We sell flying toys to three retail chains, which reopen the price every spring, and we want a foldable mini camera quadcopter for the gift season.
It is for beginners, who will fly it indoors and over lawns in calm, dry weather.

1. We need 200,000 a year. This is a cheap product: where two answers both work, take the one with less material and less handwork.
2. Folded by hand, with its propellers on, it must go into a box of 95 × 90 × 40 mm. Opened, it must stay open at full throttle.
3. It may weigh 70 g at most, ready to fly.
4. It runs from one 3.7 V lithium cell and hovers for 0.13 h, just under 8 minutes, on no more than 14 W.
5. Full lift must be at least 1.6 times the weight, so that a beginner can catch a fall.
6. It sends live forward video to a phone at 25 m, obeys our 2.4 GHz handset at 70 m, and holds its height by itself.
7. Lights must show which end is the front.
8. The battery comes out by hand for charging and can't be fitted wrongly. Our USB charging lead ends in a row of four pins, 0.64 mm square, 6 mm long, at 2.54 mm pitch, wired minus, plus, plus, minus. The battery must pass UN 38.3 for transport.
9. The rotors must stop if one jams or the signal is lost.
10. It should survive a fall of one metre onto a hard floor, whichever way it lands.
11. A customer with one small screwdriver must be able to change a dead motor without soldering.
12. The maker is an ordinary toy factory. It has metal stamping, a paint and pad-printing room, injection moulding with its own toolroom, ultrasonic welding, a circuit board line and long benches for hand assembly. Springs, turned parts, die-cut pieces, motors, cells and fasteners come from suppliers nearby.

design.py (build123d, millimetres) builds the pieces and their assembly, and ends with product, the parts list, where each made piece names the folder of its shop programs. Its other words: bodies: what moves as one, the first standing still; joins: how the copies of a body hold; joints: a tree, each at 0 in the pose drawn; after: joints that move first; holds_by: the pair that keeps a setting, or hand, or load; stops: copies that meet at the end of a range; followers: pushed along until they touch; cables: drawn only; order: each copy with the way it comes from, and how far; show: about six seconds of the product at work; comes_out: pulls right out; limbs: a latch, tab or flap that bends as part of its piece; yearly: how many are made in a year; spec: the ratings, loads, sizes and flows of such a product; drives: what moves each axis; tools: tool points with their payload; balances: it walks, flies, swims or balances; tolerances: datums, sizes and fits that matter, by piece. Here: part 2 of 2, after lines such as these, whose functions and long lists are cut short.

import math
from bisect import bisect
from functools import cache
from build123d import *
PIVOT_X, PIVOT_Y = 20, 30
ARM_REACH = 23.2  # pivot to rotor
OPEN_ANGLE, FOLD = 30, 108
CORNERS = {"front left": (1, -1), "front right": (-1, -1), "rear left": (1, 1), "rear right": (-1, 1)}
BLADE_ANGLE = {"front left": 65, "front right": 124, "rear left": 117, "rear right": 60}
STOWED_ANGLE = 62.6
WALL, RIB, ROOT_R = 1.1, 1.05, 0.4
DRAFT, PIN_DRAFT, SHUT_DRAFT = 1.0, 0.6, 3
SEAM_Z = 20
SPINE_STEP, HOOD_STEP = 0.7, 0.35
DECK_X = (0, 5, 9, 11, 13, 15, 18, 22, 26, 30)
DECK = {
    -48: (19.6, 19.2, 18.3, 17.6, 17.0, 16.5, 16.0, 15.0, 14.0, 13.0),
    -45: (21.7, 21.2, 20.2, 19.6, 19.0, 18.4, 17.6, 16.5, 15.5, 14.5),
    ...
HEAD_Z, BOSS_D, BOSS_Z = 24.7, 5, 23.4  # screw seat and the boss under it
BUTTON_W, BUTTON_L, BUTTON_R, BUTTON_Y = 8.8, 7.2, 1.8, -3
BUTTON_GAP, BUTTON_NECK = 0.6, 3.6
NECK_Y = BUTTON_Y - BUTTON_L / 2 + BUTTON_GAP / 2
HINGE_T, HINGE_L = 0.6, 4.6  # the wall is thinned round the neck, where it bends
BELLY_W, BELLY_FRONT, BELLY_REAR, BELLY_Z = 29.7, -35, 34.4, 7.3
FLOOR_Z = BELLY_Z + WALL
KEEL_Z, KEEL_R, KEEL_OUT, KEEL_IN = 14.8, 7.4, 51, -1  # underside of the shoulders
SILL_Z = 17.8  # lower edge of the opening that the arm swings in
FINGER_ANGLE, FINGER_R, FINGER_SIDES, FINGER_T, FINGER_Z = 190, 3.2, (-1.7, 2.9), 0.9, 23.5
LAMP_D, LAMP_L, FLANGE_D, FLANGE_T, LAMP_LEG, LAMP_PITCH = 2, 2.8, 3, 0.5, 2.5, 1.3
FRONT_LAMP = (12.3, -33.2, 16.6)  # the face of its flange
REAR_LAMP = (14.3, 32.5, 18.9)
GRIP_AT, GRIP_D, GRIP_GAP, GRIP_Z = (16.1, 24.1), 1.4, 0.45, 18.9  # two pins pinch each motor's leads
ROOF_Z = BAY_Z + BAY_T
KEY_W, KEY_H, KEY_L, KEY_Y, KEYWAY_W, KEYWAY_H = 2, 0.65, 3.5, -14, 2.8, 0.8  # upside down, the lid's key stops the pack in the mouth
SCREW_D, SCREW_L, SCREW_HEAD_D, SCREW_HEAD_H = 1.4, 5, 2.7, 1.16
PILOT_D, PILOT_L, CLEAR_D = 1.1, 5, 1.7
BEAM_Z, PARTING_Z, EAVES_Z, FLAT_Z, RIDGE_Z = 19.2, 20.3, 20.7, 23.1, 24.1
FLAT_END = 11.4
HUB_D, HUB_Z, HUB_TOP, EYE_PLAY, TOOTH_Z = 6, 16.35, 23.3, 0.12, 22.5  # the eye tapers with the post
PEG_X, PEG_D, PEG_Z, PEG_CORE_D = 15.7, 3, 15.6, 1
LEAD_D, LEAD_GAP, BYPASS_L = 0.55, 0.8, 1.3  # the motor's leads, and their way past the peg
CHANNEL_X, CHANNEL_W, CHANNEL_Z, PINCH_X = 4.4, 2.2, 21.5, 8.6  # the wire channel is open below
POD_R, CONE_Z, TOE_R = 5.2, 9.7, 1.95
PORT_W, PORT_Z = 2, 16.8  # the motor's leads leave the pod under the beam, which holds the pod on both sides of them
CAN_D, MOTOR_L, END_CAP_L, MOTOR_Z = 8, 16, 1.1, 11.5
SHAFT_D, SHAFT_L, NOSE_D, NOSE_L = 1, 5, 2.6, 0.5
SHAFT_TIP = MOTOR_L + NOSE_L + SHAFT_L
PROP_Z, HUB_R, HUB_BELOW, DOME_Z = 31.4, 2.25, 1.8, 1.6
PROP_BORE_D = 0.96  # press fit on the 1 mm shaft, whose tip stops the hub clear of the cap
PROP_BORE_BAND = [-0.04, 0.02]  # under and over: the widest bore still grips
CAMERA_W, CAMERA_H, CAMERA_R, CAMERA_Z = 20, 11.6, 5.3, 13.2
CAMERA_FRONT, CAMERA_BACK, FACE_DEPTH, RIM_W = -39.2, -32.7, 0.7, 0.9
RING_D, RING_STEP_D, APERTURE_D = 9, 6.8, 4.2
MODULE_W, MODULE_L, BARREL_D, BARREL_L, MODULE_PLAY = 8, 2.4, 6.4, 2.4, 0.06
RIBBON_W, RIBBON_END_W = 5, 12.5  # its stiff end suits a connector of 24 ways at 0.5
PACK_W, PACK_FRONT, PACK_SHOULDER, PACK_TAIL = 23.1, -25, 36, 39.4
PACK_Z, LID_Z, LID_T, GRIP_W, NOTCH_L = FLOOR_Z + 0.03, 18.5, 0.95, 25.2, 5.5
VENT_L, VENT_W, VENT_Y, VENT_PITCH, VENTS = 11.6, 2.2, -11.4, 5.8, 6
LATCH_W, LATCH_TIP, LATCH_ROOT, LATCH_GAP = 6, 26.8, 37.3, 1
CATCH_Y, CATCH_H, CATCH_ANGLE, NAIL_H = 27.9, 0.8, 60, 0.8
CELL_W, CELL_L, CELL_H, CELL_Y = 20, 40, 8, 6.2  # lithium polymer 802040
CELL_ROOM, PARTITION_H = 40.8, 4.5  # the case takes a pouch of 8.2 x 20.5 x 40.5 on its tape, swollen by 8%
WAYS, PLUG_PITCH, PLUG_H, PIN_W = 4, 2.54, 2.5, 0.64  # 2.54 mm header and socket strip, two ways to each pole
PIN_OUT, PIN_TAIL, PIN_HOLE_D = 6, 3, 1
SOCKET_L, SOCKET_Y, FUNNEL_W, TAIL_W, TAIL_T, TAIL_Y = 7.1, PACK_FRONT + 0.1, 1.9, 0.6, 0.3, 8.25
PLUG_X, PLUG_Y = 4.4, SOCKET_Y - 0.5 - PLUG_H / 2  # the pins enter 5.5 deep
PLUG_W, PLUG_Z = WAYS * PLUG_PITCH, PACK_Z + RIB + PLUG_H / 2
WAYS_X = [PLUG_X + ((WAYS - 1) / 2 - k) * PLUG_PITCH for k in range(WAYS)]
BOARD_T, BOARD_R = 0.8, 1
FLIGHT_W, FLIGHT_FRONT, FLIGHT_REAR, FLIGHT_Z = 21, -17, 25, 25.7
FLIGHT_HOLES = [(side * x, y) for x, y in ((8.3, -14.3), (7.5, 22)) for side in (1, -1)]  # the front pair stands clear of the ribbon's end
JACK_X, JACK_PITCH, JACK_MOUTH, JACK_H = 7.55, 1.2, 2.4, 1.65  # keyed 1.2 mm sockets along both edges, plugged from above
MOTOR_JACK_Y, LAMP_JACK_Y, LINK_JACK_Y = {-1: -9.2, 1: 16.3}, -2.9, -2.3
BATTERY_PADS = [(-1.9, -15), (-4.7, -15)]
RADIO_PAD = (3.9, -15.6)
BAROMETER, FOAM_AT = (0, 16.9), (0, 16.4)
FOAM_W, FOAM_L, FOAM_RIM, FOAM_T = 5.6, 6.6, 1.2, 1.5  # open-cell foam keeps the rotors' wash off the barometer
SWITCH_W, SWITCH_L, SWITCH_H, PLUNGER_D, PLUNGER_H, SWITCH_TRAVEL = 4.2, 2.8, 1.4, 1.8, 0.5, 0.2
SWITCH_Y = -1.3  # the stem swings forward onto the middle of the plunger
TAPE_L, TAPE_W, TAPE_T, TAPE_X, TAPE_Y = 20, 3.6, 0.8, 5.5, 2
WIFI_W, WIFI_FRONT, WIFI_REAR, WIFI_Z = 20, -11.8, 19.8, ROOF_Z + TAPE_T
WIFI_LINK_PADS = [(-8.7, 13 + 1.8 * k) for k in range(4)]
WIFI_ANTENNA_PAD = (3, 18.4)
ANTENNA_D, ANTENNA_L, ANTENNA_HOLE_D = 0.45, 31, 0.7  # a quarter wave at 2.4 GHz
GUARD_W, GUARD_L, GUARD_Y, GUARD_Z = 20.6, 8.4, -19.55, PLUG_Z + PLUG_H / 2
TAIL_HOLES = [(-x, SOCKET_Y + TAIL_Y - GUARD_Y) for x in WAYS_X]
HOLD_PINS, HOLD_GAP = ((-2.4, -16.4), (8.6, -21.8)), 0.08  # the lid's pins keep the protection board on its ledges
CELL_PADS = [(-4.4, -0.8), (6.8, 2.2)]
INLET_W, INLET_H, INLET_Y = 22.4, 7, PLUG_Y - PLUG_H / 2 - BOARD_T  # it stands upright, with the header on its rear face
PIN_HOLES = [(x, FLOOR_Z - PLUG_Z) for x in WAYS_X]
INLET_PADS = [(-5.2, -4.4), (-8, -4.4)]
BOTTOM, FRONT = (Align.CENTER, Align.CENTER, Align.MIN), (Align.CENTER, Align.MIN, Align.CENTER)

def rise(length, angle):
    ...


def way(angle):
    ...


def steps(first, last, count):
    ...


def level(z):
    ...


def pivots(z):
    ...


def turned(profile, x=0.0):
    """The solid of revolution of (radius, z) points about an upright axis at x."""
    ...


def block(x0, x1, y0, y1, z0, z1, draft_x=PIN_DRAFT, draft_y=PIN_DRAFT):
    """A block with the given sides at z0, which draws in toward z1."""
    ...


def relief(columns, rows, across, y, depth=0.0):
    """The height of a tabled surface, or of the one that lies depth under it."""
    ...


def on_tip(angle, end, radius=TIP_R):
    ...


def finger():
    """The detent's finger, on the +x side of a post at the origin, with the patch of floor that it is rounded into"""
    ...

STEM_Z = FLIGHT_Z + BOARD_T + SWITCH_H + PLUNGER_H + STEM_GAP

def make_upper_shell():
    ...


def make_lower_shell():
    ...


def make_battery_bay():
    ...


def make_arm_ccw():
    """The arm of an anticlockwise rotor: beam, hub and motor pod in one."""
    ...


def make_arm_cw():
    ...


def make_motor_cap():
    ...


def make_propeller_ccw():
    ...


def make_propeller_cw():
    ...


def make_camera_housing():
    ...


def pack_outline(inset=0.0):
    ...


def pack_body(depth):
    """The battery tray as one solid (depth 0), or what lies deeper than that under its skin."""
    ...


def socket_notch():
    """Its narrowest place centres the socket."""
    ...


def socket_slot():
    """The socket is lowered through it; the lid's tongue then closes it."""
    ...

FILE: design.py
def make_battery_tray():
    floor, wall = PACK_Z + RIB, PACK_W / 2 - RIB
    with BuildPart() as tray:
        add(pack_body(0))
        # Grips, which also stop the pack on the tail wall
        add(block(-GRIP_W / 2, GRIP_W / 2, BELLY_REAR - 0.03, PACK_SHOULDER - 0.2, LID_Z, PACK_Z, DRAFT, DRAFT))
        add(pack_body(RIB), mode=Mode.SUBTRACT)
        # Ledges for the protection board, whose socket lies on the floor; a partition before the cell and stops behind it
        cell_front, cell_end = CELL_Y - CELL_ROOM / 2, CELL_Y + CELL_ROOM / 2
        add(block(-wall - 0.2, wall + 0.2, cell_front - RIB + 0.05, cell_front - 0.05, floor + PARTITION_H, floor - 0.3, 0, -PIN_DRAFT))
        for x0, x1, y in ((-wall - 0.2, 1 - wall, GUARD_Y - 2.5), (-wall - 0.2, 1 - wall, GUARD_Y + 2.5), (wall - 0.7, wall + 0.2, GUARD_Y - 2.5)):
            add(block(x0, x1, y - RIB / 2, y + RIB / 2, GUARD_Z, floor - 0.3, -PIN_DRAFT, -PIN_DRAFT))
        stop = block(wall - 3, wall + 0.2, cell_end, cell_end + RIB, floor + 3, floor - 0.3, 0, -PIN_DRAFT)
        add([stop, stop.mirror(Plane.YZ)])
        add([socket_notch(), socket_slot()], mode=Mode.SUBTRACT)
        # Vents, and the slot that frees the latch tongue
        with BuildSketch(level(PACK_Z)):
            with Locations(*[(0, VENT_Y + k * VENT_PITCH) for k in range(VENTS)]):
                SlotOverall(VENT_L, VENT_W)
            with Locations((0, (LATCH_TIP - LATCH_GAP + LATCH_ROOT) / 2)):
                RectangleRounded(LATCH_W + 2 * LATCH_GAP, LATCH_ROOT - LATCH_TIP + LATCH_GAP, 0.45)
            with Locations((0, (LATCH_TIP + LATCH_ROOT + 2) / 2)):
                RectangleRounded(LATCH_W, LATCH_ROOT + 2 - LATCH_TIP, 0.45, mode=Mode.SUBTRACT)
        extrude(amount=RIB, mode=Mode.SUBTRACT)
        # Catch: a ramp to go in, and a steep back that only a firm pull overcomes
        with BuildSketch(Plane.YZ):
            Polygon((CATCH_Y - 1.1, PACK_Z), (CATCH_Y - 0.2, PACK_Z - CATCH_H), (CATCH_Y + 0.3, PACK_Z - CATCH_H), (CATCH_Y + 0.3 + rise(CATCH_H, 90 - CATCH_ANGLE), PACK_Z), align=None)
        extrude(amount=LATCH_W / 2 - 0.6, both=True)
        # Ridge under the tail, to pull the pack out with a fingernail
        add(block(-LATCH_W / 2, LATCH_W / 2, LATCH_ROOT + 0.2, LATCH_ROOT + 0.2 + RIB, PACK_Z, PACK_Z - NAIL_H, SHUT_DRAFT, SHUT_DRAFT))
    return tray.part


def make_battery_lid():
    with BuildPart() as lid:
        with BuildSketch(level(LID_Z)):
            add(pack_outline())
            with Locations((0, (BELLY_REAR + PACK_SHOULDER - 0.2) / 2)):
                Rectangle(GRIP_W, PACK_SHOULDER - 0.2 - BELLY_REAR)
        extrude(amount=LID_T)
        chamfer(lid.edges().group_by(Axis.Z)[-1], 0.3)
        # Key: square in front, ramped behind
        top = LID_Z + LID_T
        with BuildSketch(Plane.YZ):
            Polygon((KEY_Y, top), (KEY_Y, top + KEY_H), (KEY_Y + KEY_L / 2, top + KEY_H), (KEY_Y + KEY_L, top), align=None)
        extrude(amount=KEY_W / 2, both=True)
        # Vent over the protection board's MOSFETs
        with BuildSketch(level(LID_Z)):
            with Locations((0, GUARD_Y + VENT_W / 2)):
                SlotOverall(VENT_L, VENT_W)
        extrude(amount=LID_T, mode=Mode.SUBTRACT)
        # Lips that locate it in the tray, clear of the cell; a tongue and pins that hold the socket and its board down
        with BuildSketch(level(LID_Z)):
            add(pack_outline(RIB + 0.1))
            add(pack_outline(2 * RIB + 0.1), mode=Mode.SUBTRACT)
            with Locations((0, CELL_Y)):
                Rectangle(PACK_W, CELL_ROOM + 1, mode=Mode.SUBTRACT)
        extrude(amount=-0.5)
        half = PLUG_W / 2 + rise(LID_Z - GUARD_Z, SHUT_DRAFT) - 0.03
        add(block(PLUG_X - half, PLUG_X + half, PACK_FRONT + 0.05, PACK_FRONT + RIB + 0.15, LID_Z, GUARD_Z + HOLD_GAP, SHUT_DRAFT, PIN_DRAFT))
        with Locations(*[(x, y, GUARD_Z + BOARD_T + HOLD_GAP) for x, y in HOLD_PINS]):
            Cone(0.6, 0.7, LID_Z - GUARD_Z - BOARD_T - HOLD_GAP, align=BOTTOM)
    return lid.part


def board_blank(width, front, rear, holes=()):
    """holes: the place and the diameter of each."""
    with BuildPart() as board:
        with BuildSketch():
            with Locations((0, (front + rear) / 2)):
                RectangleRounded(width, rear - front, BOARD_R)
            for at, diameter in holes:
                with Locations(at):
                    Circle(diameter / 2, mode=Mode.SUBTRACT)
        extrude(amount=BOARD_T)
    return board.part


def make_flight_board():
    return board_blank(FLIGHT_W, FLIGHT_FRONT, FLIGHT_REAR, [*((at, CLEAR_D) for at in FLIGHT_HOLES), (RADIO_PAD, ANTENNA_HOLE_D)])


def make_wifi_board():
    return board_blank(WIFI_W, WIFI_FRONT, WIFI_REAR, [(WIFI_ANTENNA_PAD, ANTENNA_HOLE_D)])


def make_protection_board():
    return board_blank(GUARD_W, -GUARD_L / 2, GUARD_L / 2, [(at, PIN_HOLE_D) for at in TAIL_HOLES])


def make_inlet_board():
    return board_blank(INLET_W, -INLET_H, 0, [(at, PIN_HOLE_D) for at in PIN_HOLES])


def make_barometer_frame():
    with BuildPart() as frame:
        with BuildSketch():
            Rectangle(FOAM_W, FOAM_L)
            Rectangle(FOAM_W - 2 * FOAM_RIM, FOAM_L - 2 * FOAM_RIM, mode=Mode.SUBTRACT)
        extrude(amount=FOAM_T)
    return frame.part


def make_barometer_foam():
    with BuildPart() as foam:
        Box(FOAM_W, FOAM_L, FOAM_T, align=BOTTOM)
    return foam.part


def make_foam_tape():
    with BuildPart() as tape:
        Box(TAPE_L, TAPE_W, TAPE_T, align=BOTTOM)
    return tape.part


# ---------------------------------------------------------------- bought pieces

def make_motor():
    """Can, end cap, and the magnet that hangs from the front sleeve bearing."""
    can, bore = CAN_D / 2, SHAFT_D / 2 + 0.02
    return turned([(0, 0), (can - 0.15, 0), (can - 0.15, END_CAP_L), (can, END_CAP_L), (can, MOTOR_L - 0.3), (can - 0.3, MOTOR_L), (NOSE_D / 2, MOTOR_L), (NOSE_D / 2, MOTOR_L + NOSE_L),
                   (bore, MOTOR_L + NOSE_L), (bore, 5), (2.9, 5), (2.9, MOTOR_L - 0.6), (can - 0.35, MOTOR_L - 0.6), (can - 0.35, 1.6), (0, 1.6)])


def make_rotor():
    """Shaft, commutator and cup winding."""
    shaft, tip = SHAFT_D / 2, SHAFT_TIP
    return turned([(0, 1.9), (0.9, 1.9), (0.9, 3.9), (3.5, 3.9), (3.5, MOTOR_L - 1.2), (3.1, MOTOR_L - 1.2), (3.1, 4.9), (shaft, 4.9), (shaft, tip - 0.15), (shaft - 0.15, tip), (0, tip)])


def make_screw():
    head = SCREW_HEAD_D / 2
    with BuildPart() as screw:
        add(turned([(0, -SCREW_L), (0.15, -SCREW_L), (SCREW_D / 2, 0.8 * SCREW_D - SCREW_L), (SCREW_D / 2, 0), (head, 0), (head, 0.67), (0.95, SCREW_HEAD_H), (0, SCREW_HEAD_H)]))
        with BuildSketch(level(SCREW_HEAD_H)):
            Rectangle(1.5, 0.35)
            Rectangle(0.35, 1.5)
        extrude(amount=-0.6, mode=Mode.SUBTRACT)
    return screw.part


def make_camera_module():
    """Its lens looks along z; the barrel's shoulder is at z = 0."""
    with BuildPart() as module:
        add(turned([(0, -BARREL_L), (BARREL_D / 2, -BARREL_L), (BARREL_D / 2, 0), (APERTURE_D / 2 - 0.05, 0), (APERTURE_D / 2 - 0.05, 0.7), (1.3, 0.7), (1.3, 0), (0, 0)]))
        with Locations((0, 0, -BARREL_L - MODULE_L)):
            Box(MODULE_W, MODULE_W, MODULE_L, align=BOTTOM)
    return module.part


def make_lens():
    with BuildPart() as lens:
        with BuildSketch(Plane.XZ):
            with BuildLine():
                Polyline((0, 0.8), (0, 0), (1.3, 0), (1.3, 0.45))
                RadiusArc((1.3, 0.45), (0, 0.8), -2.6)
            make_face()
        revolve(axis=Axis.Z)
    return lens.part


def make_front_lamp():
    """The face of its flange is at z = 0."""
    with BuildPart() as lamp:
        Cylinder(LAMP_D / 2, LAMP_L, align=BOTTOM)
        fillet(lamp.edges().sort_by(Axis.Z)[-1], LAMP_D / 2 - 0.15)
        with Locations((0, 0, -FLANGE_T)):
            Cylinder(FLANGE_D / 2, FLANGE_T, align=BOTTOM)
        with Locations(*[(0, side * LAMP_PITCH / 2, -FLANGE_T - LAMP_LEG) for side in (1, -1)]):
            Box(0.5, 0.45, LAMP_LEG, align=BOTTOM)
    return lamp.part


def make_rear_lamp():
    return make_front_lamp()


def antenna(*bends):
    """A wire that stands in a board's hole, and is bent over above it."""
    with BuildPart() as wire:
        with BuildLine():
            FilletPolyline((0, 0, 0), *bends, radius=0.7)
        with BuildSketch():
            Circle(ANTENNA_D / 2)
        sweep()
    return wire.part


def make_radio_antenna():
    """It leaves the board's front edge, away from the copper, and turns across the nose."""
    high, ahead = Vector(0, 0, BOARD_T + 1), Vector(5, -16, -2.6)
    return antenna(high, high + ahead, high + ahead - Vector(ANTENNA_L - 1 - ahead.length, 0, 0))


def make_wifi_antenna():
    z, back = BOARD_T + 1, 14
    return antenna((0, 0, z), (0, back, z), (1 + back - ANTENNA_L, back, z))


def make_cell():
    with BuildPart() as cell:
        Box(CELL_W, CELL_L, CELL_H, align=BOTTOM)
        fillet(cell.edges().filter_by(Axis.Y), 1.5)
    return cell.part


def make_plug_pin():
    """A pin of a straight header: its pointed end is toward +y."""
    with BuildPart() as pin:
        with Locations((0, -PLUG_H / 2 - PIN_TAIL, 0)):
            Box(PIN_W, PIN_TAIL + PLUG_H + PIN_OUT, PIN_W, align=FRONT)
        chamfer(pin.edges().group_by(Axis.Y)[-1], 0.2)
    return pin.part


def make_battery_plug():
    with BuildPart() as plug:
        Box(PLUG_W, PLUG_H, PLUG_H)
        with GridLocations(PLUG_PITCH, 0, WAYS, 1):
            Box(PIN_W, PLUG_H, PIN_W, mode=Mode.SUBTRACT)
    return plug.part


def contact_room():
    return block(-0.7, 0.7, 1, SOCKET_L, -0.7, 0.7, 0, 0)


def make_socket_contact():
    """A sleeve that grips the pin; its tail leaves the back of the housing and turns up through the board."""
    with BuildPart() as contact:
        add(contact_room())
        Box(PIN_W - 0.02, SOCKET_L - 0.6, PIN_W + 0.1, align=FRONT, mode=Mode.SUBTRACT)
        with Locations((0, SOCKET_L, 0)):
            Box(TAIL_W, TAIL_Y + TAIL_T / 2 - SOCKET_L, TAIL_T, align=FRONT)
        with Locations((0, TAIL_Y, 0)):
            Box(TAIL_W, TAIL_T, PLUG_H / 2 + PIN_TAIL, align=BOTTOM)
    return contact.part


def make_battery_socket():
    """A funnel leads into each way."""
    funnel = Solid.make_loft([Wire.make_rect(width, width, Plane.XZ.offset(-y)) for width, y in ((FUNNEL_W, 0), (0.8, 0.7), (0.8, 1))], ruled=True)
    with BuildPart() as socket:
        Box(PLUG_W, SOCKET_L, PLUG_H, align=FRONT)
        with GridLocations(PLUG_PITCH, 0, WAYS, 1):
            add([contact_room(), funnel], mode=Mode.SUBTRACT)
    return socket.part


def make_switch():
    with BuildPart() as switch:
        Box(SWITCH_W, SWITCH_L, SWITCH_H, align=BOTTOM)
        with Locations((0, 0, SWITCH_H - 0.6 - SWITCH_TRAVEL)):
            Cylinder(PLUNGER_D / 2 + 0.03, 1, align=BOTTOM, mode=Mode.SUBTRACT)
    return switch.part


def make_plunger():
    with BuildPart() as plunger:
        with Locations((0, 0, SWITCH_H - 0.6)):
            Cylinder(PLUNGER_D / 2, 0.6 + PLUNGER_H, align=BOTTOM)
    return plunger.part


# ---------------------------------------------------------------- places

HEADING = {name: math.degrees(math.atan2(end * way(OPEN_ANGLE).Y, side * way(OPEN_ANGLE).X)) for name, (side, end) in CORNERS.items()}
ARMS = {name: Location((side * PIVOT_X, end * PIVOT_Y, 0), (0, 0, HEADING[name])) for name, (side, end) in CORNERS.items()}
MOTORS = {name: place * Pos(ARM_REACH, 0, MOTOR_Z) for name, place in ARMS.items()}
PROPELLERS = {name: Location((*tuple(place.position)[:2], PROP_Z), (0, 0, BLADE_ANGLE[name])) for name, place in MOTORS.items()}
CLOCKWISE = [name for name, (side, end) in CORNERS.items() if side * end < 0]
ANTICLOCKWISE = [name for name in CORNERS if name not in CLOCKWISE]
MODULE_Y = CAMERA_FRONT + FACE_DEPTH + WALL
MODULE = Location((0, MODULE_Y, CAMERA_Z), (90, 0, 0))
FLIGHT_TOP, WIFI_TOP, CELL_Z = FLIGHT_Z + BOARD_T, WIFI_Z + BOARD_T, PACK_Z + RIB

if __name__ == "__main__":
    arm_cw, arm_ccw, cap = make_arm_cw(), make_arm_ccw(), make_motor_cap()
    motor, rotor, screw = make_motor(), make_rotor(), make_screw()
    propeller_cw, propeller_ccw = make_propeller_cw(), make_propeller_ccw()
    front_lamp, rear_lamp, tape = make_front_lamp(), make_rear_lamp(), make_foam_tape()
    plug_pin, contact = make_plug_pin(), make_socket_contact()

    assembly = Compound(children=[
        Location() * make_lower_shell(),  # Lower shell-1
        Location() * make_upper_shell(),  # Upper shell-1
        Location() * make_battery_bay(),  # Battery bay-1
        *[Location(at) * screw for at in pivots(HEAD_Z)],  # Screw
        *[Location((x, y, FLIGHT_TOP)) * screw for x, y in FLIGHT_HOLES],  # Screw
        *[ARMS[name] * arm_cw for name in CLOCKWISE],  # Arm CW
        *[ARMS[name] * arm_ccw for name in ANTICLOCKWISE],  # Arm CCW
        *[place * cap for place in ARMS.values()],  # Motor cap
        *[MOTORS[name] * motor for name in CLOCKWISE],  # Motor CW
        *[MOTORS[name] * rotor for name in CLOCKWISE],  # Motor rotor CW
        *[PROPELLERS[name] * propeller_cw for name in CLOCKWISE],  # Propeller CW
        *[MOTORS[name] * motor for name in ANTICLOCKWISE],  # Motor CCW
        *[MOTORS[name] * rotor for name in ANTICLOCKWISE],  # Motor rotor CCW
        *[PROPELLERS[name] * propeller_ccw for name in ANTICLOCKWISE],  # Propeller CCW
        Location() * make_camera_housing(),  # Camera housing-1
        MODULE * make_camera_module(),  # Camera module-1
        MODULE * make_lens(),  # Camera lens-1
        *[Location((side * FRONT_LAMP[0], *FRONT_LAMP[1:]), (90, 0, 0)) * front_lamp for side in (1, -1)],  # Front lamp
        *[Location((side * REAR_LAMP[0], *REAR_LAMP[1:]), (-90, 0, 0)) * rear_lamp for side in (1, -1)],  # Rear lamp
        *[Location((side * TAPE_X, TAPE_Y, ROOF_Z), (0, 0, 90)) * tape for side in (1, -1)],  # Foam tape
        Location((0, 0, WIFI_Z)) * make_wifi_board(),  # WiFi board-1
        Location((*WIFI_ANTENNA_PAD, WIFI_Z)) * make_wifi_antenna(),  # WiFi antenna-1
        Location((0, 0, FLIGHT_Z)) * make_flight_board(),  # Flight board-1
        Location((*RADIO_PAD, FLIGHT_Z)) * make_radio_antenna(),  # Radio antenna-1
        Location((*FOAM_AT, FLIGHT_TOP)) * make_barometer_frame(),  # Barometer frame-1
        Location((*FOAM_AT, FLIGHT_TOP + FOAM_T)) * make_barometer_foam(),  # Barometer foam-1
        Location((0, SWITCH_Y, FLIGHT_TOP)) * make_switch(),  # Power switch-1
        Location((0, SWITCH_Y, FLIGHT_TOP)) * make_plunger(),  # Switch plunger-1
        Location((0, INLET_Y, FLOOR_Z), (-90, 0, 0)) * make_inlet_board(),  # Inlet board-1
        Location((PLUG_X, PLUG_Y, PLUG_Z)) * make_battery_plug(),  # Battery plug-1
        *[Location((x, PLUG_Y, PLUG_Z)) * plug_pin for x in WAYS_X],  # Plug pin
        Location() * make_battery_tray(),  # Battery tray-1
        Location() * make_battery_lid(),  # Battery lid-1
        Location((0, CELL_Y, CELL_Z)) * make_cell(),  # Cell-1
        Location((0, GUARD_Y, GUARD_Z + BOARD_T), (0, 180, 0)) * make_protection_board(),  # Protection board-1
        Location((PLUG_X, SOCKET_Y, PLUG_Z)) * make_battery_socket(),  # Battery socket-1
        *[Location((x, SOCKET_Y, PLUG_Z)) * contact for x in WAYS_X],  # Socket contact
    ])


# ---------------------------------------------------------------- product

def cable(d, colour, points):
    """A wire through (body, point) pairs; at each it heads from the point before to the one after."""
    spots = [Vector(point) for _, point in points]
    legs = [(b - a).normalized() for a, b in zip(spots, spots[1:])]
    ways = [legs[0], *((a + b).normalized() for a, b in zip(legs, legs[1:])), legs[-1]]
    return {"d": d, "finish": f"{colour} plastic", "through": [[body, [round(v, 2) for v in spot], [round(v, 3) for v in heading]] for (body, _), spot, heading in zip(points, spots, ways)]}


def on(body, *points):
    return [(body, point) for point in points]


def into_jack(side, y, toward):
    """A lead's last stretch: up past the flight board's edge, from ahead (-1) or behind (1), and into its plug."""
    edge, z = FLIGHT_W / 2, FLIGHT_TOP + JACK_H / 2
    return [(side * (edge + 1.5), y + 1.6 * toward, FLIGHT_Z), (side * (edge + 0.8), y + 0.4 * toward, z - 0.2), (side * (JACK_X + JACK_MOUTH), y, z), (side * (JACK_X + 1), y, z)]


def motor_lead(name, k):
    """From the end cap up the pod's groove, along the beam's channel, round the hub and up to its socket."""
    side, end = CORNERS[name]
    v = (-1, 1)[k]
    groove, beside, pinched = ARM_REACH - (CAN_D + LEAD_D) / 2 - 0.02, (PEG_D + LEAD_GAP) / 2 * v, PARTING_Z + 0.2 + 0.3 * v
    in_arm = [(groove + 3.6, 0.8 * v, MOTOR_Z), (groove + 3.6, 0.8 * v, MOTOR_Z - 0.4), (groove + 1.9, 0.6 * v, CONE_Z), (groove + 0.15, 0.28 * v, MOTOR_Z - 0.1), (groove, 0.28 * v, MOTOR_Z + 1.2),
              (groove, 0.28 * v, PORT_Z), (groove - 0.7, 0.65 * v, BEAM_Z), (PEG_X + 1.1, 0.9 * beside, PARTING_Z - 0.3), (PEG_X, beside, PARTING_Z - 0.3), (PEG_X - 1.3, 0.8 * beside, PARTING_Z - 0.3),
              (FLAT_END + 1, 0.45 * v, pinched - 0.1), (PINCH_X + 1, 0, pinched), (PINCH_X - 1, 0, pinched), (CHANNEL_X + 1.3, 0.3 * v, BEAM_Z + 0.3)]
    placed = [(ARMS[name] * Pos(x, y * side * end, z)).position for x, y, z in in_arm]
    radius, z = HUB_D / 2 + 0.9, SILL_Z - 0.4 + 0.62 * k
    round_hub = [(*on_tip(angle, 1, r), height) for angle, r, height in ((8, radius + 0.3 + 0.9 * k, SILL_Z + 0.3 + 0.1 * k), (-25, radius + 0.2 * k, z), (-65, radius, z), (-100, radius + 0.7, z))]
    to_board = [(*GRIP_AT, z), (14.6 + 0.3 * k, 22.2, z + 1.2), (13.4 + 0.6 * k, 20, SEAM_Z + 2)]
    inside = [(side * x, end * y, height) for x, y, height in round_hub + to_board]
    return on(f"{name} arm", *placed) + on("frame", *inside, *into_jack(side, MOTOR_JACK_Y[end] - end * v * JACK_PITCH / 2, end))


def lamp_leg(side, end, k):
    """The end of a lamp's leg, and the way that its lead takes from there to above the battery bay."""
    x, y, z = FRONT_LAMP if end < 0 else REAR_LAMP
    y, z = y - end * (FLANGE_T + LAMP_LEG), z + (1, -1)[k] * LAMP_PITCH / 2
    return [(side * x, y, z), (side * x, y - end * 0.8, z + 0.1), (side * (x - 0.3), y - end * (2.6 + 0.7 * k), ROOF_Z + 0.2)]


def lamp_lead(end, k):
    """From the left lamp of a pair to the loom's plug; both plus leads share its middle way."""
    y = LAMP_JACK_Y + k * end * JACK_PITCH
    along = [(FLIGHT_W / 2 + 1.1 + 0.6 * k, at, ROOF_Z + up) for at, up in zip((-20, y - 6) if end < 0 else (23, y + 6), (1.1, 2.2))]
    return on("frame", *lamp_leg(1, end, k), *along, *into_jack(1, y, end))


def lamp_bridge(end, k):
    """From the left lamp of a pair to the right one."""
    y, z = (-21 + 0.7 * k, WIFI_TOP + 1.2) if end < 0 else (FLIGHT_REAR - 0.7 * k + 0.5, WIFI_TOP - 0.3)
    return on("frame", *lamp_leg(1, end, k), (8, y, z), (-8, y, z), *reversed(lamp_leg(-1, end, k)))


def battery_lead(k):
    """From the inlet board, in a loop beside the ribbon that lets the flight board lie aside, and up into that board."""
    (x, down), pad, y = INLET_PADS[k], BATTERY_PADS[k], INLET_Y
    return on("frame", (x, y, FLOOR_Z - down), (x, y - 0.6, FLOOR_Z - down + 0.1), (x, y - 2.2, FLOOR_Z - down + 3), (x - 0.5, y - 1.6, SEAM_Z + 1.5), (x - 0.8, y + 2.5, FLIGHT_Z - 0.9),
              (pad[0] - 1.5, pad[1] - 5, FLIGHT_Z - 1.3), (pad[0], pad[1] - 1.6, FLIGHT_Z - 1.7), (pad[0], pad[1] - 0.1, FLIGHT_Z - 0.6), (*pad, FLIGHT_Z))


def link_lead(k):
    low, y = WIFI_LINK_PADS[k], LINK_JACK_Y + (1.5 - k) * JACK_PITCH
    x, z = -FLIGHT_W / 2 - 0.9, WIFI_TOP + 0.9 + 0.6 * (3 - k)
    return on("frame", (*low, WIFI_TOP), ((x + 2 * low[0]) / 3, low[1] - 0.5, (z + WIFI_TOP) / 2 + 0.4), (x, low[1] - 3, z), (x - 0.3, y + 4.5, z), *into_jack(-1, y, 1))


def ribbon_strand(share):
    neck, wide, z = share * (RIBBON_W - 0.3), share * (RIBBON_END_W - 0.3), WIFI_TOP + 0.45
    return on("frame", (neck, MODULE_Y + BARREL_L + MODULE_L, CAMERA_Z + 2.5), (neck, -30.5, CAMERA_Z + 3.3), (neck, -26.5, SEAM_Z + 0.6), (neck, -21, z),
              (wide, WIFI_FRONT - 4.6, z), (wide, WIFI_FRONT - 2, z), (wide, WIFI_FRONT + 1.5, z))


def copy_of(piece, name):
    """The copy of an arm, motor, rotor or propeller at that corner."""
    group, hand = (CLOCKWISE, "CW") if name in CLOCKWISE else (ANTICLOCKWISE, "CCW")
    return f"{piece} {hand}-{group.index(name) + 1}"


def box_of(a, b):
    return [[min(p, q) for p, q in zip(a, b)], [max(p, q) for p, q in zip(a, b)]]


NUMBER = {name: k + 1 for k, name in enumerate(CORNERS)}
UP = [0, 0, 1]
PINS, CONTACTS = ([f"{piece}-{k + 1}" for k in range(WAYS)] for piece in ("Plug pin", "Socket contact"))
PACK = ["Battery tray-1", "Battery lid-1", "Cell-1", "Protection board-1", "Battery socket-1", *CONTACTS]
PACK_TRAVEL, BUTTON_SWING = 61, 4.6
CROWN_Z = relief(DECK_X, DECK, 0, NECK_Y) + SPINE_STEP
TONGUE_W, TONGUE_L = BUTTON_W - 2 * BUTTON_GAP + 0.04, BUTTON_L - 2 * BUTTON_GAP + 0.04
MOTOR = "coreless DC motor 816, 8 x 16, 3.7 V 1.8 A, 36000 rpm, {}, leads with crimped contacts and a separate keyed 1.2 mm plug housing"
LAMP = "LED 2 mm with 3 mm flange, {}, 3 V 10 mA, on a loom with keyed 1.2 mm plug"
CAMERA = "camera module OV2640, 2 MP, with lens and 24-way ribbon"
PLUG, SOCKET = "pin header, 1 x 4 at 2.54, straight, 4.7 A a pin", "socket strip, 1 x 4 at 2.54, right angle, through-hole, 7.1 deep, 4.7 A a way"
SWITCH = "tactile switch 4.2 x 2.8, SMD, 1.6 N, 32 V 50 mA"
ANTENNA = f"wire antenna {ANTENNA_D} x {ANTENNA_L}, enamelled, 2.4 GHz, {{}}"
FOLDED = {f"{name} fold": -side * end * FOLD for name, (side, end) in CORNERS.items()}
ALIGNED = {name: 90 + side * (STOWED_ANGLE - 90) - BLADE_ANGLE[name] for name, (side, end) in CORNERS.items()}


def moulded(folder, material="ABS", finish="#2c2c2e plastic"):
    return {"folder": folder, "material": material, "finish": finish}


def detent(name):
    """That corner's finger, which bends away from the post about its root."""
    side, end = CORNERS[name]
    out, root = way(FINGER_ANGLE), KEEL_Z + WALL
    middle, bounds = out * (FINGER_R + FINGER_T / 2), finger().split(level(root + ROOT_R + 0.1)).rotate(Axis.Z, FINGER_ANGLE).bounding_box()
    low, high = ((side * (PIVOT_X + at.X + spare), end * (PIVOT_Y + at.Y + spare), z) for at, spare, z in ((bounds.min, -0.1, root + 0.6), (bounds.max, 0.1, FINGER_Z + 0.2)))
    return {"name": f"{name} detent", "of": "Lower shell-1", "at": [side * (PIVOT_X + middle.X), end * (PIVOT_Y + middle.Y), root], "axis": [-end * out.Y, side * out.X, 0], "range": [0, 4.8], "box": box_of(low, high)}


def stowing(share):
    """The arms folded by that share, while the blades keep their heading and slide past each other."""
    return {**{fold: share * angle for fold, angle in FOLDED.items()}, **{f"{name} rotor": ALIGNED[name] - share * FOLDED[f"{name} fold"] for name in CORNERS}}


def spun(turns):
    return {f"{name} rotor": ALIGNED[name] + 360 * turns * side * end for name, (side, end) in CORNERS.items()}


product = {
    "name": "H2 foldable mini camera quadcopter (toy drone)",
    "yearly": 200000,
    "pieces": {
        "Lower shell": moulded("lower_shell"),
        "Upper shell": moulded("upper_shell"),
        "Battery bay": moulded("battery_bay"),
        "Arm CW": moulded("arm_cw"),
        "Arm CCW": moulded("arm_ccw"),
        "Motor cap": moulded("motor_cap"),
        "Propeller CW": moulded("propeller_cw", "PP"),
        "Propeller CCW": moulded("propeller_ccw", "PP"),
        "Camera housing": moulded("camera_housing"),
        "Battery tray": moulded("battery_tray"),
        "Battery lid": moulded("battery_lid"),
        "Flight board": {"folder": "flight_board", "material": "FR4", "finish": "green"},
        "WiFi board": {"folder": "wifi_board", "material": "FR4", "finish": "green"},
        "Protection board": {"folder": "protection_board", "material": "FR4", "finish": "green"},
        "Inlet board": {"folder": "inlet_board", "material": "FR4", "finish": "green"},
        "Barometer frame": {"folder": "barometer_frame", "material": "foam", "finish": "black foam"},
        "Barometer foam": {"folder": "barometer_foam", "material": "foam", "finish": "black foam"},
        "Foam tape": {"folder": "foam_tape", "material": "foam", "finish": "white foam"},
        "Screw": {"bought": f"TAPPING {SCREW_D}x{SCREW_L}", "finish": "zinc steel"},
        "Motor CW": {"bought": MOTOR.format("clockwise"), "material": "steel", "finish": "nickel", "grams": 3.3},
        "Motor rotor CW": {"bought": MOTOR.format("clockwise"), "material": "steel", "finish": "steel", "grams": 0.7},
        "Motor CCW": {"bought": MOTOR.format("anticlockwise"), "material": "steel", "finish": "nickel", "grams": 3.3},
        "Motor rotor CCW": {"bought": MOTOR.format("anticlockwise"), "material": "steel", "finish": "steel", "grams": 0.7},
        "Camera module": {"bought": CAMERA, "material": "PC", "finish": "black plastic", "grams": 0.5},
        "Camera lens": {"bought": CAMERA, "material": "PC", "finish": "#3a3560 plastic", "grams": 0.02},
        "Front lamp": {"bought": LAMP.format("green"), "material": "epoxy", "finish": "clear", "grams": 0.04},
        "Rear lamp": {"bought": LAMP.format("blue"), "material": "epoxy", "finish": "clear", "grams": 0.04},
        "Power switch": {"bought": SWITCH, "material": "PA6", "finish": "steel", "grams": 0.04},
        "Switch plunger": {"bought": SWITCH, "material": "PA6", "finish": "black plastic", "grams": 0.01},
        "Radio antenna": {"bought": ANTENNA.format("handset link"), "material": "copper", "finish": "copper", "grams": 0.05},
        "WiFi antenna": {"bought": ANTENNA.format("video link"), "material": "copper", "finish": "copper", "grams": 0.05},
        "Battery plug": {"bought": PLUG, "material": "PA6", "finish": "black plastic", "grams": 0.08},
        "Plug pin": {"bought": PLUG, "material": "brass", "finish": "brass", "grams": 0.05},
        "Battery socket": {"bought": SOCKET, "material": "PA6", "finish": "black plastic", "grams": 0.15},
        "Socket contact": {"bought": SOCKET, "material": "brass", "finish": "brass", "grams": 0.04},
        "Cell": {"bought": "lithium polymer cell 802040, 3.7 V 600 mAh 25C", "material": "aluminium", "finish": "aluminium", "grams": 13.5},
    },
    "bodies": {
        "frame": ["Lower shell-1"],
        **{f"{name} arm": [copy_of("Arm", name), f"Motor cap-{k}", copy_of("Motor", name)] for name, k in NUMBER.items()},
        **{f"{name} propeller": [copy_of("Motor rotor", name), copy_of("Propeller", name)] for name in CORNERS},
        "battery": PACK,
        "plunger": ["Switch plunger-1"],
    },
    "joins": [
        *[[copy_of("Motor", name), seat, "press"] for name, k in NUMBER.items() for seat in (copy_of("Arm", name), f"Motor cap-{k}")],
        *[[f"Motor cap-{k}", copy_of("Arm", name), "snap"] for name, k in NUMBER.items()],
        *[[copy_of("Propeller", name), copy_of("Motor rotor", name), "press"] for name in CORNERS],
        # The lens comes screwed into its module and locked with glue; the foam pieces stick by their own adhesive
        *[["Camera module-1", other, "glue"] for other in ("Camera housing-1", "Camera lens-1")],
        *[[f"{piece}-{k}", "Lower shell-1", "glue"] for piece in ("Front lamp", "Rear lamp") for k in (1, 2)],
        *[[piece, "Lower shell-1", "glue"] for piece in ("Battery bay-1", "Inlet board-1")],
        *[[piece, f"Foam tape-{k}", "glue"] for piece in ("Battery bay-1", "WiFi board-1") for k in (1, 2)],
        *[["Barometer frame-1", other, "glue"] for other in ("Flight board-1", "Barometer foam-1")],
        *[[piece, "Flight board-1", "solder"] for piece in ("Power switch-1", "Radio antenna-1")],
        ["WiFi antenna-1", "WiFi board-1", "solder"],
        *[[pin, "Inlet board-1", "solder"] for pin in PINS],
        *[[contact, "Protection board-1", "solder"] for contact in CONTACTS],
        ["Cell-1", "Battery tray-1", "glue"],  # thin double-sided tape
        ["Battery lid-1", "Battery tray-1", "glue"],
    ],
    "joints": [
        *[{"name": f"{name} fold", "type": "hinge", "on": "frame", "moves": f"{name} arm", "at": [side * PIVOT_X, end * PIVOT_Y, PARTING_Z], "axis": UP,
           "range": sorted([0, FOLDED[f"{name} fold"]]), "after": {f"{other} rotor": stowing(1)[f"{other} rotor"] for other in CORNERS}, "holds_by": [f"{name} detent", copy_of("Arm", name)]}
          for name, (side, end) in CORNERS.items()],
        *[{"name": f"{name} rotor", "type": "hinge", "on": f"{name} arm", "moves": f"{name} propeller", "at": list(PROPELLERS[name].position), "axis": UP} for name in CORNERS],
        {"name": "battery", "type": "slide", "on": "frame", "moves": "battery", "at": [0, CELL_Y, CELL_Z], "axis": [0, 1, 0], "range": [0, PACK_TRAVEL], "comes_out": True,
         "holds_by": ["battery latch", "Lower shell-1"]},
        {"name": "switch", "type": "slide", "on": "frame", "moves": "plunger", "at": [0, SWITCH_Y, FLIGHT_TOP], "axis": [0, 0, -1], "range": [0, SWITCH_TRAVEL], "holds_by": ["Power switch-1", "Switch plunger-1"]},
    ],
    "stops": [{"joint": f"{name} fold", "at": at, "between": [copy_of("Arm", name), "Lower shell-1"]} for name in CORNERS for at in (0, FOLDED[f"{name} fold"])]
    + [{"joint": "battery", "at": 0, "between": ["Battery tray-1", "Lower shell-1"]}],
    "limbs": [
        *[detent(name) for name in CORNERS],
        {"name": "battery latch", "of": "Battery tray-1", "at": [0, LATCH_ROOT, PACK_Z + RIB / 2], "axis": [-1, 0, 0], "range": [0, 5.5],
         "box": box_of((-LATCH_W / 2 - 0.3, LATCH_TIP - 0.3, PACK_Z - 1), (LATCH_W / 2 + 0.3, LATCH_ROOT - 0.1, PACK_Z + RIB + 0.3))},
        {"name": "power button", "of": "Upper shell-1", "at": [0, BUTTON_Y - TONGUE_L / 2, CROWN_Z - HINGE_T / 2], "axis": [-1, 0, 0], "range": [0, BUTTON_SWING],
         "box": box_of((-TONGUE_W / 2, BUTTON_Y - TONGUE_L / 2, STEM_Z - 0.2), (TONGUE_W / 2, BUTTON_Y + TONGUE_L / 2, CROWN_Z + 1))},
    ],
    "followers": [
        *[{"joint": f"{name} detent", "between": [f"{name} detent", copy_of("Arm", name)], "toward": -1} for name in CORNERS],
        {"joint": "battery latch", "between": ["battery latch", "Lower shell-1"], "toward": -1},
        {"joint": "switch", "between": ["Switch plunger-1", "power button"], "toward": -1},
    ],
    # 36000 rpm is the motor's rating at 3.7 V; on the sagging cell the rotors reach about 26000 and lift 1.8 times the weight.
    "drives": [{"joint": f"{name} rotor", "by": [copy_of("Motor", name), copy_of("Motor rotor", name)], "rated": 0.0012, "peak": 0.0025, "speed": 36000 * 6} for name in CORNERS],
    "tools": [{"on": "Camera lens-1", "at": [0, MODULE_Y - 0.8, CAMERA_Z], "payload_kg": 0}],
    "balances": True,
    # VBAT, 3.7 V, 3.7 A in hover and 8.7 A at full thrust: cell, protection board, socket, header on the inlet board, two 24 AWG wires, flight board.
    #   The pack's ways are minus, plus, plus, minus, so that the charging lead's header fits it either way up.
    #   The protection board cuts the cell off at about 20 A, and never under 12 A, warm and with the cell at 3 V.
    #   Each motor, up to 2.1 A in flight: VBAT and a low-side 5 A MOSFET with freewheel diode and capacitor on the flight board,
    #   by two 30 AWG leads through its arm and a two-way plug, with plus (red or white) on way 1 for both hands.
    #   A shunt under each MOSFET shows the controller a jammed rotor, which it switches off.
    #   Four lamps, 8 mA each: VBAT, a resistor for each pair and one MOSFET on the flight board, by a loom with a three-way plug.
    # +3V0, 40 mA, regulator on the flight board: controller, radio, inertial chip and barometer.
    # +3V3, 350 mA, step-up converter and regulator on the WiFi board, which hold it down to 2.5 V at the cell: its processor,
    #   and through regulators of +2V8 and +1V2 the camera, by its ribbon.
    #   Four wires with a four-way plug bring that board VBAT, ground and the enable line, and take its serial line back to a 5 V tolerant input.
    # The power button starts the regulators, and the controller holds them on until it is pressed again; with them off,
    #   pull-downs hold the motors' MOSFETs open. Firmware, handset and charging lead are no part of this design.
    "cables": [
        *[cable(LEAD_D, colour, motor_lead(name, k)) for name in CORNERS for k, colour in enumerate(("red", "blue") if name in CLOCKWISE else ("black", "white"))],
        *[cable(0.45, colour, run(end, k)) for run in (lamp_lead, lamp_bridge) for end in (-1, 1) for k, colour in enumerate(("red", "black"))],
        *[cable(1.1, colour, battery_lead(k)) for k, colour in enumerate(("red", "black"))],
        *[cable(0.5, colour, link_lead(k)) for k, colour in enumerate(("red", "black", "yellow", "white"))],
        *[cable(0.3, "orange", ribbon_strand(share)) for share in steps(-0.5, 0.5, 8)],
        *[cable(0.9, colour, on("battery", (-x, CELL_Y - CELL_L / 2, CELL_Z + 6), (-x, GUARD_Y + y + 1.4, CELL_Z + 5.8), (-x, GUARD_Y + y, GUARD_Z + BOARD_T)))
          for colour, (x, y) in zip(("red", "black"), CELL_PADS)],
    ],
    "order": [
        # The motor's leads go out through the port first, with their bare contacts, one on each side of the peg. They are kept taut in their groove
        # while the can is pressed home, and laid into the open channel; only then are the contacts clicked into the plug's housing.
        *[{"group": f"{name} arm", "steps": [
            {"put": [copy_of("Arm", name)]},
            {"put": [copy_of("Motor", name), copy_of("Motor rotor", name)], "from": UP, "travel": 15},
            {"put": [f"Motor cap-{k}"], "from": UP, "travel": 18}]} for name, k in NUMBER.items()],
        {"group": "camera", "steps": [{"put": ["Camera housing-1"]}, {"put": ["Camera module-1", "Camera lens-1"], "from": [0, 1, 0], "travel": 10}]},
        {"group": "flight board", "steps": [
            {"put": ["Flight board-1"]},
            {"put": ["Power switch-1", "Switch plunger-1"], "from": UP, "travel": 5},
            {"put": ["Radio antenna-1", "Barometer frame-1"], "from": UP, "travel": 5},
            {"put": ["Barometer foam-1"], "from": UP, "travel": 5}]},
        {"group": "WiFi board", "steps": [{"put": ["WiFi board-1"]}, {"put": ["WiFi antenna-1"], "from": UP, "travel": 5}]},
        {"group": "protection board", "steps": [{"put": ["Protection board-1"]}, {"put": ["Battery socket-1", *CONTACTS], "from": [0, 0, -1], "travel": 5}]},
        {"group": "inlet board", "steps": [{"put": ["Inlet board-1"]}, {"put": ["Battery plug-1", *PINS], "from": [0, 1, 0], "travel": 5}]},
        {"group": "battery", "steps": [
            {"put": ["Battery tray-1"]},
            {"put": ["@protection board"], "from": UP, "travel": 14},
            {"put": ["Cell-1"], "from": UP, "travel": 14},
            {"put": ["Battery lid-1"], "from": UP, "travel": 10}]},
        {"put": ["Lower shell-1"]},
        {"put": ["@camera"], "from": UP, "travel": 20},
        {"put": ["Battery bay-1"], "from": UP, "travel": 20},
        {"put": [f"{piece}-{k}" for piece in ("Front lamp", "Rear lamp") for k in (1, 2)], "from": UP, "travel": 10},
        {"put": ["Foam tape-1", "Foam tape-2"], "from": UP, "travel": 10},
        {"put": ["@WiFi board"], "from": UP, "travel": 10},
        *[{"put": [f"@{name} arm"], "from": UP, "travel": 30} for name in CORNERS],
        # The inlet board comes with the flight board on its two leads; that board lies aside while the ribbon is plugged in.
        {"put": ["@inlet board"], "from": UP, "travel": 20},
        {"put": ["@flight board"], "from": UP, "travel": 12},
        # Once these screws are in, the motors, the lamps and the WiFi board are plugged in from above.
        {"put": [f"Screw-{k + 4}" for k in NUMBER.values()], "from": UP, "travel": 10},
        {"put": ["Upper shell-1"], "from": UP, "travel": 20},
        {"put": [f"Screw-{k}" for k in NUMBER.values()], "from": UP, "travel": 12},
        {"put": ["@battery"], "from": [0, 1, 0], "travel": PACK_TRAVEL + 5},
        {"put": [copy_of("Propeller", name) for name in CORNERS], "from": UP, "travel": 8},
    ],
    "show": [
        {"move": stowing(0), "seconds": 0.4},
        {"move": stowing(1), "seconds": 1.3},
        {"move": stowing(0), "seconds": 1.3},
        {"move": {"power button": BUTTON_SWING}, "seconds": 0.3},
        {"move": {"power button": 0}, "light": True, "seconds": 0.3},
        {"move": spun(7), "seconds": 2.8, "steady": True},
    ],
    "tolerances": {f"Propeller {hand}": {"features": [{"at": [0, 0, 0], "d": PROP_BORE_D, "size": PROP_BORE_BAND}]} for hand in ("CW", "CCW")},
    "spec": {"grams": 60, "volts": 3.7, "watts": 14, "run_hours": 0.13},
}
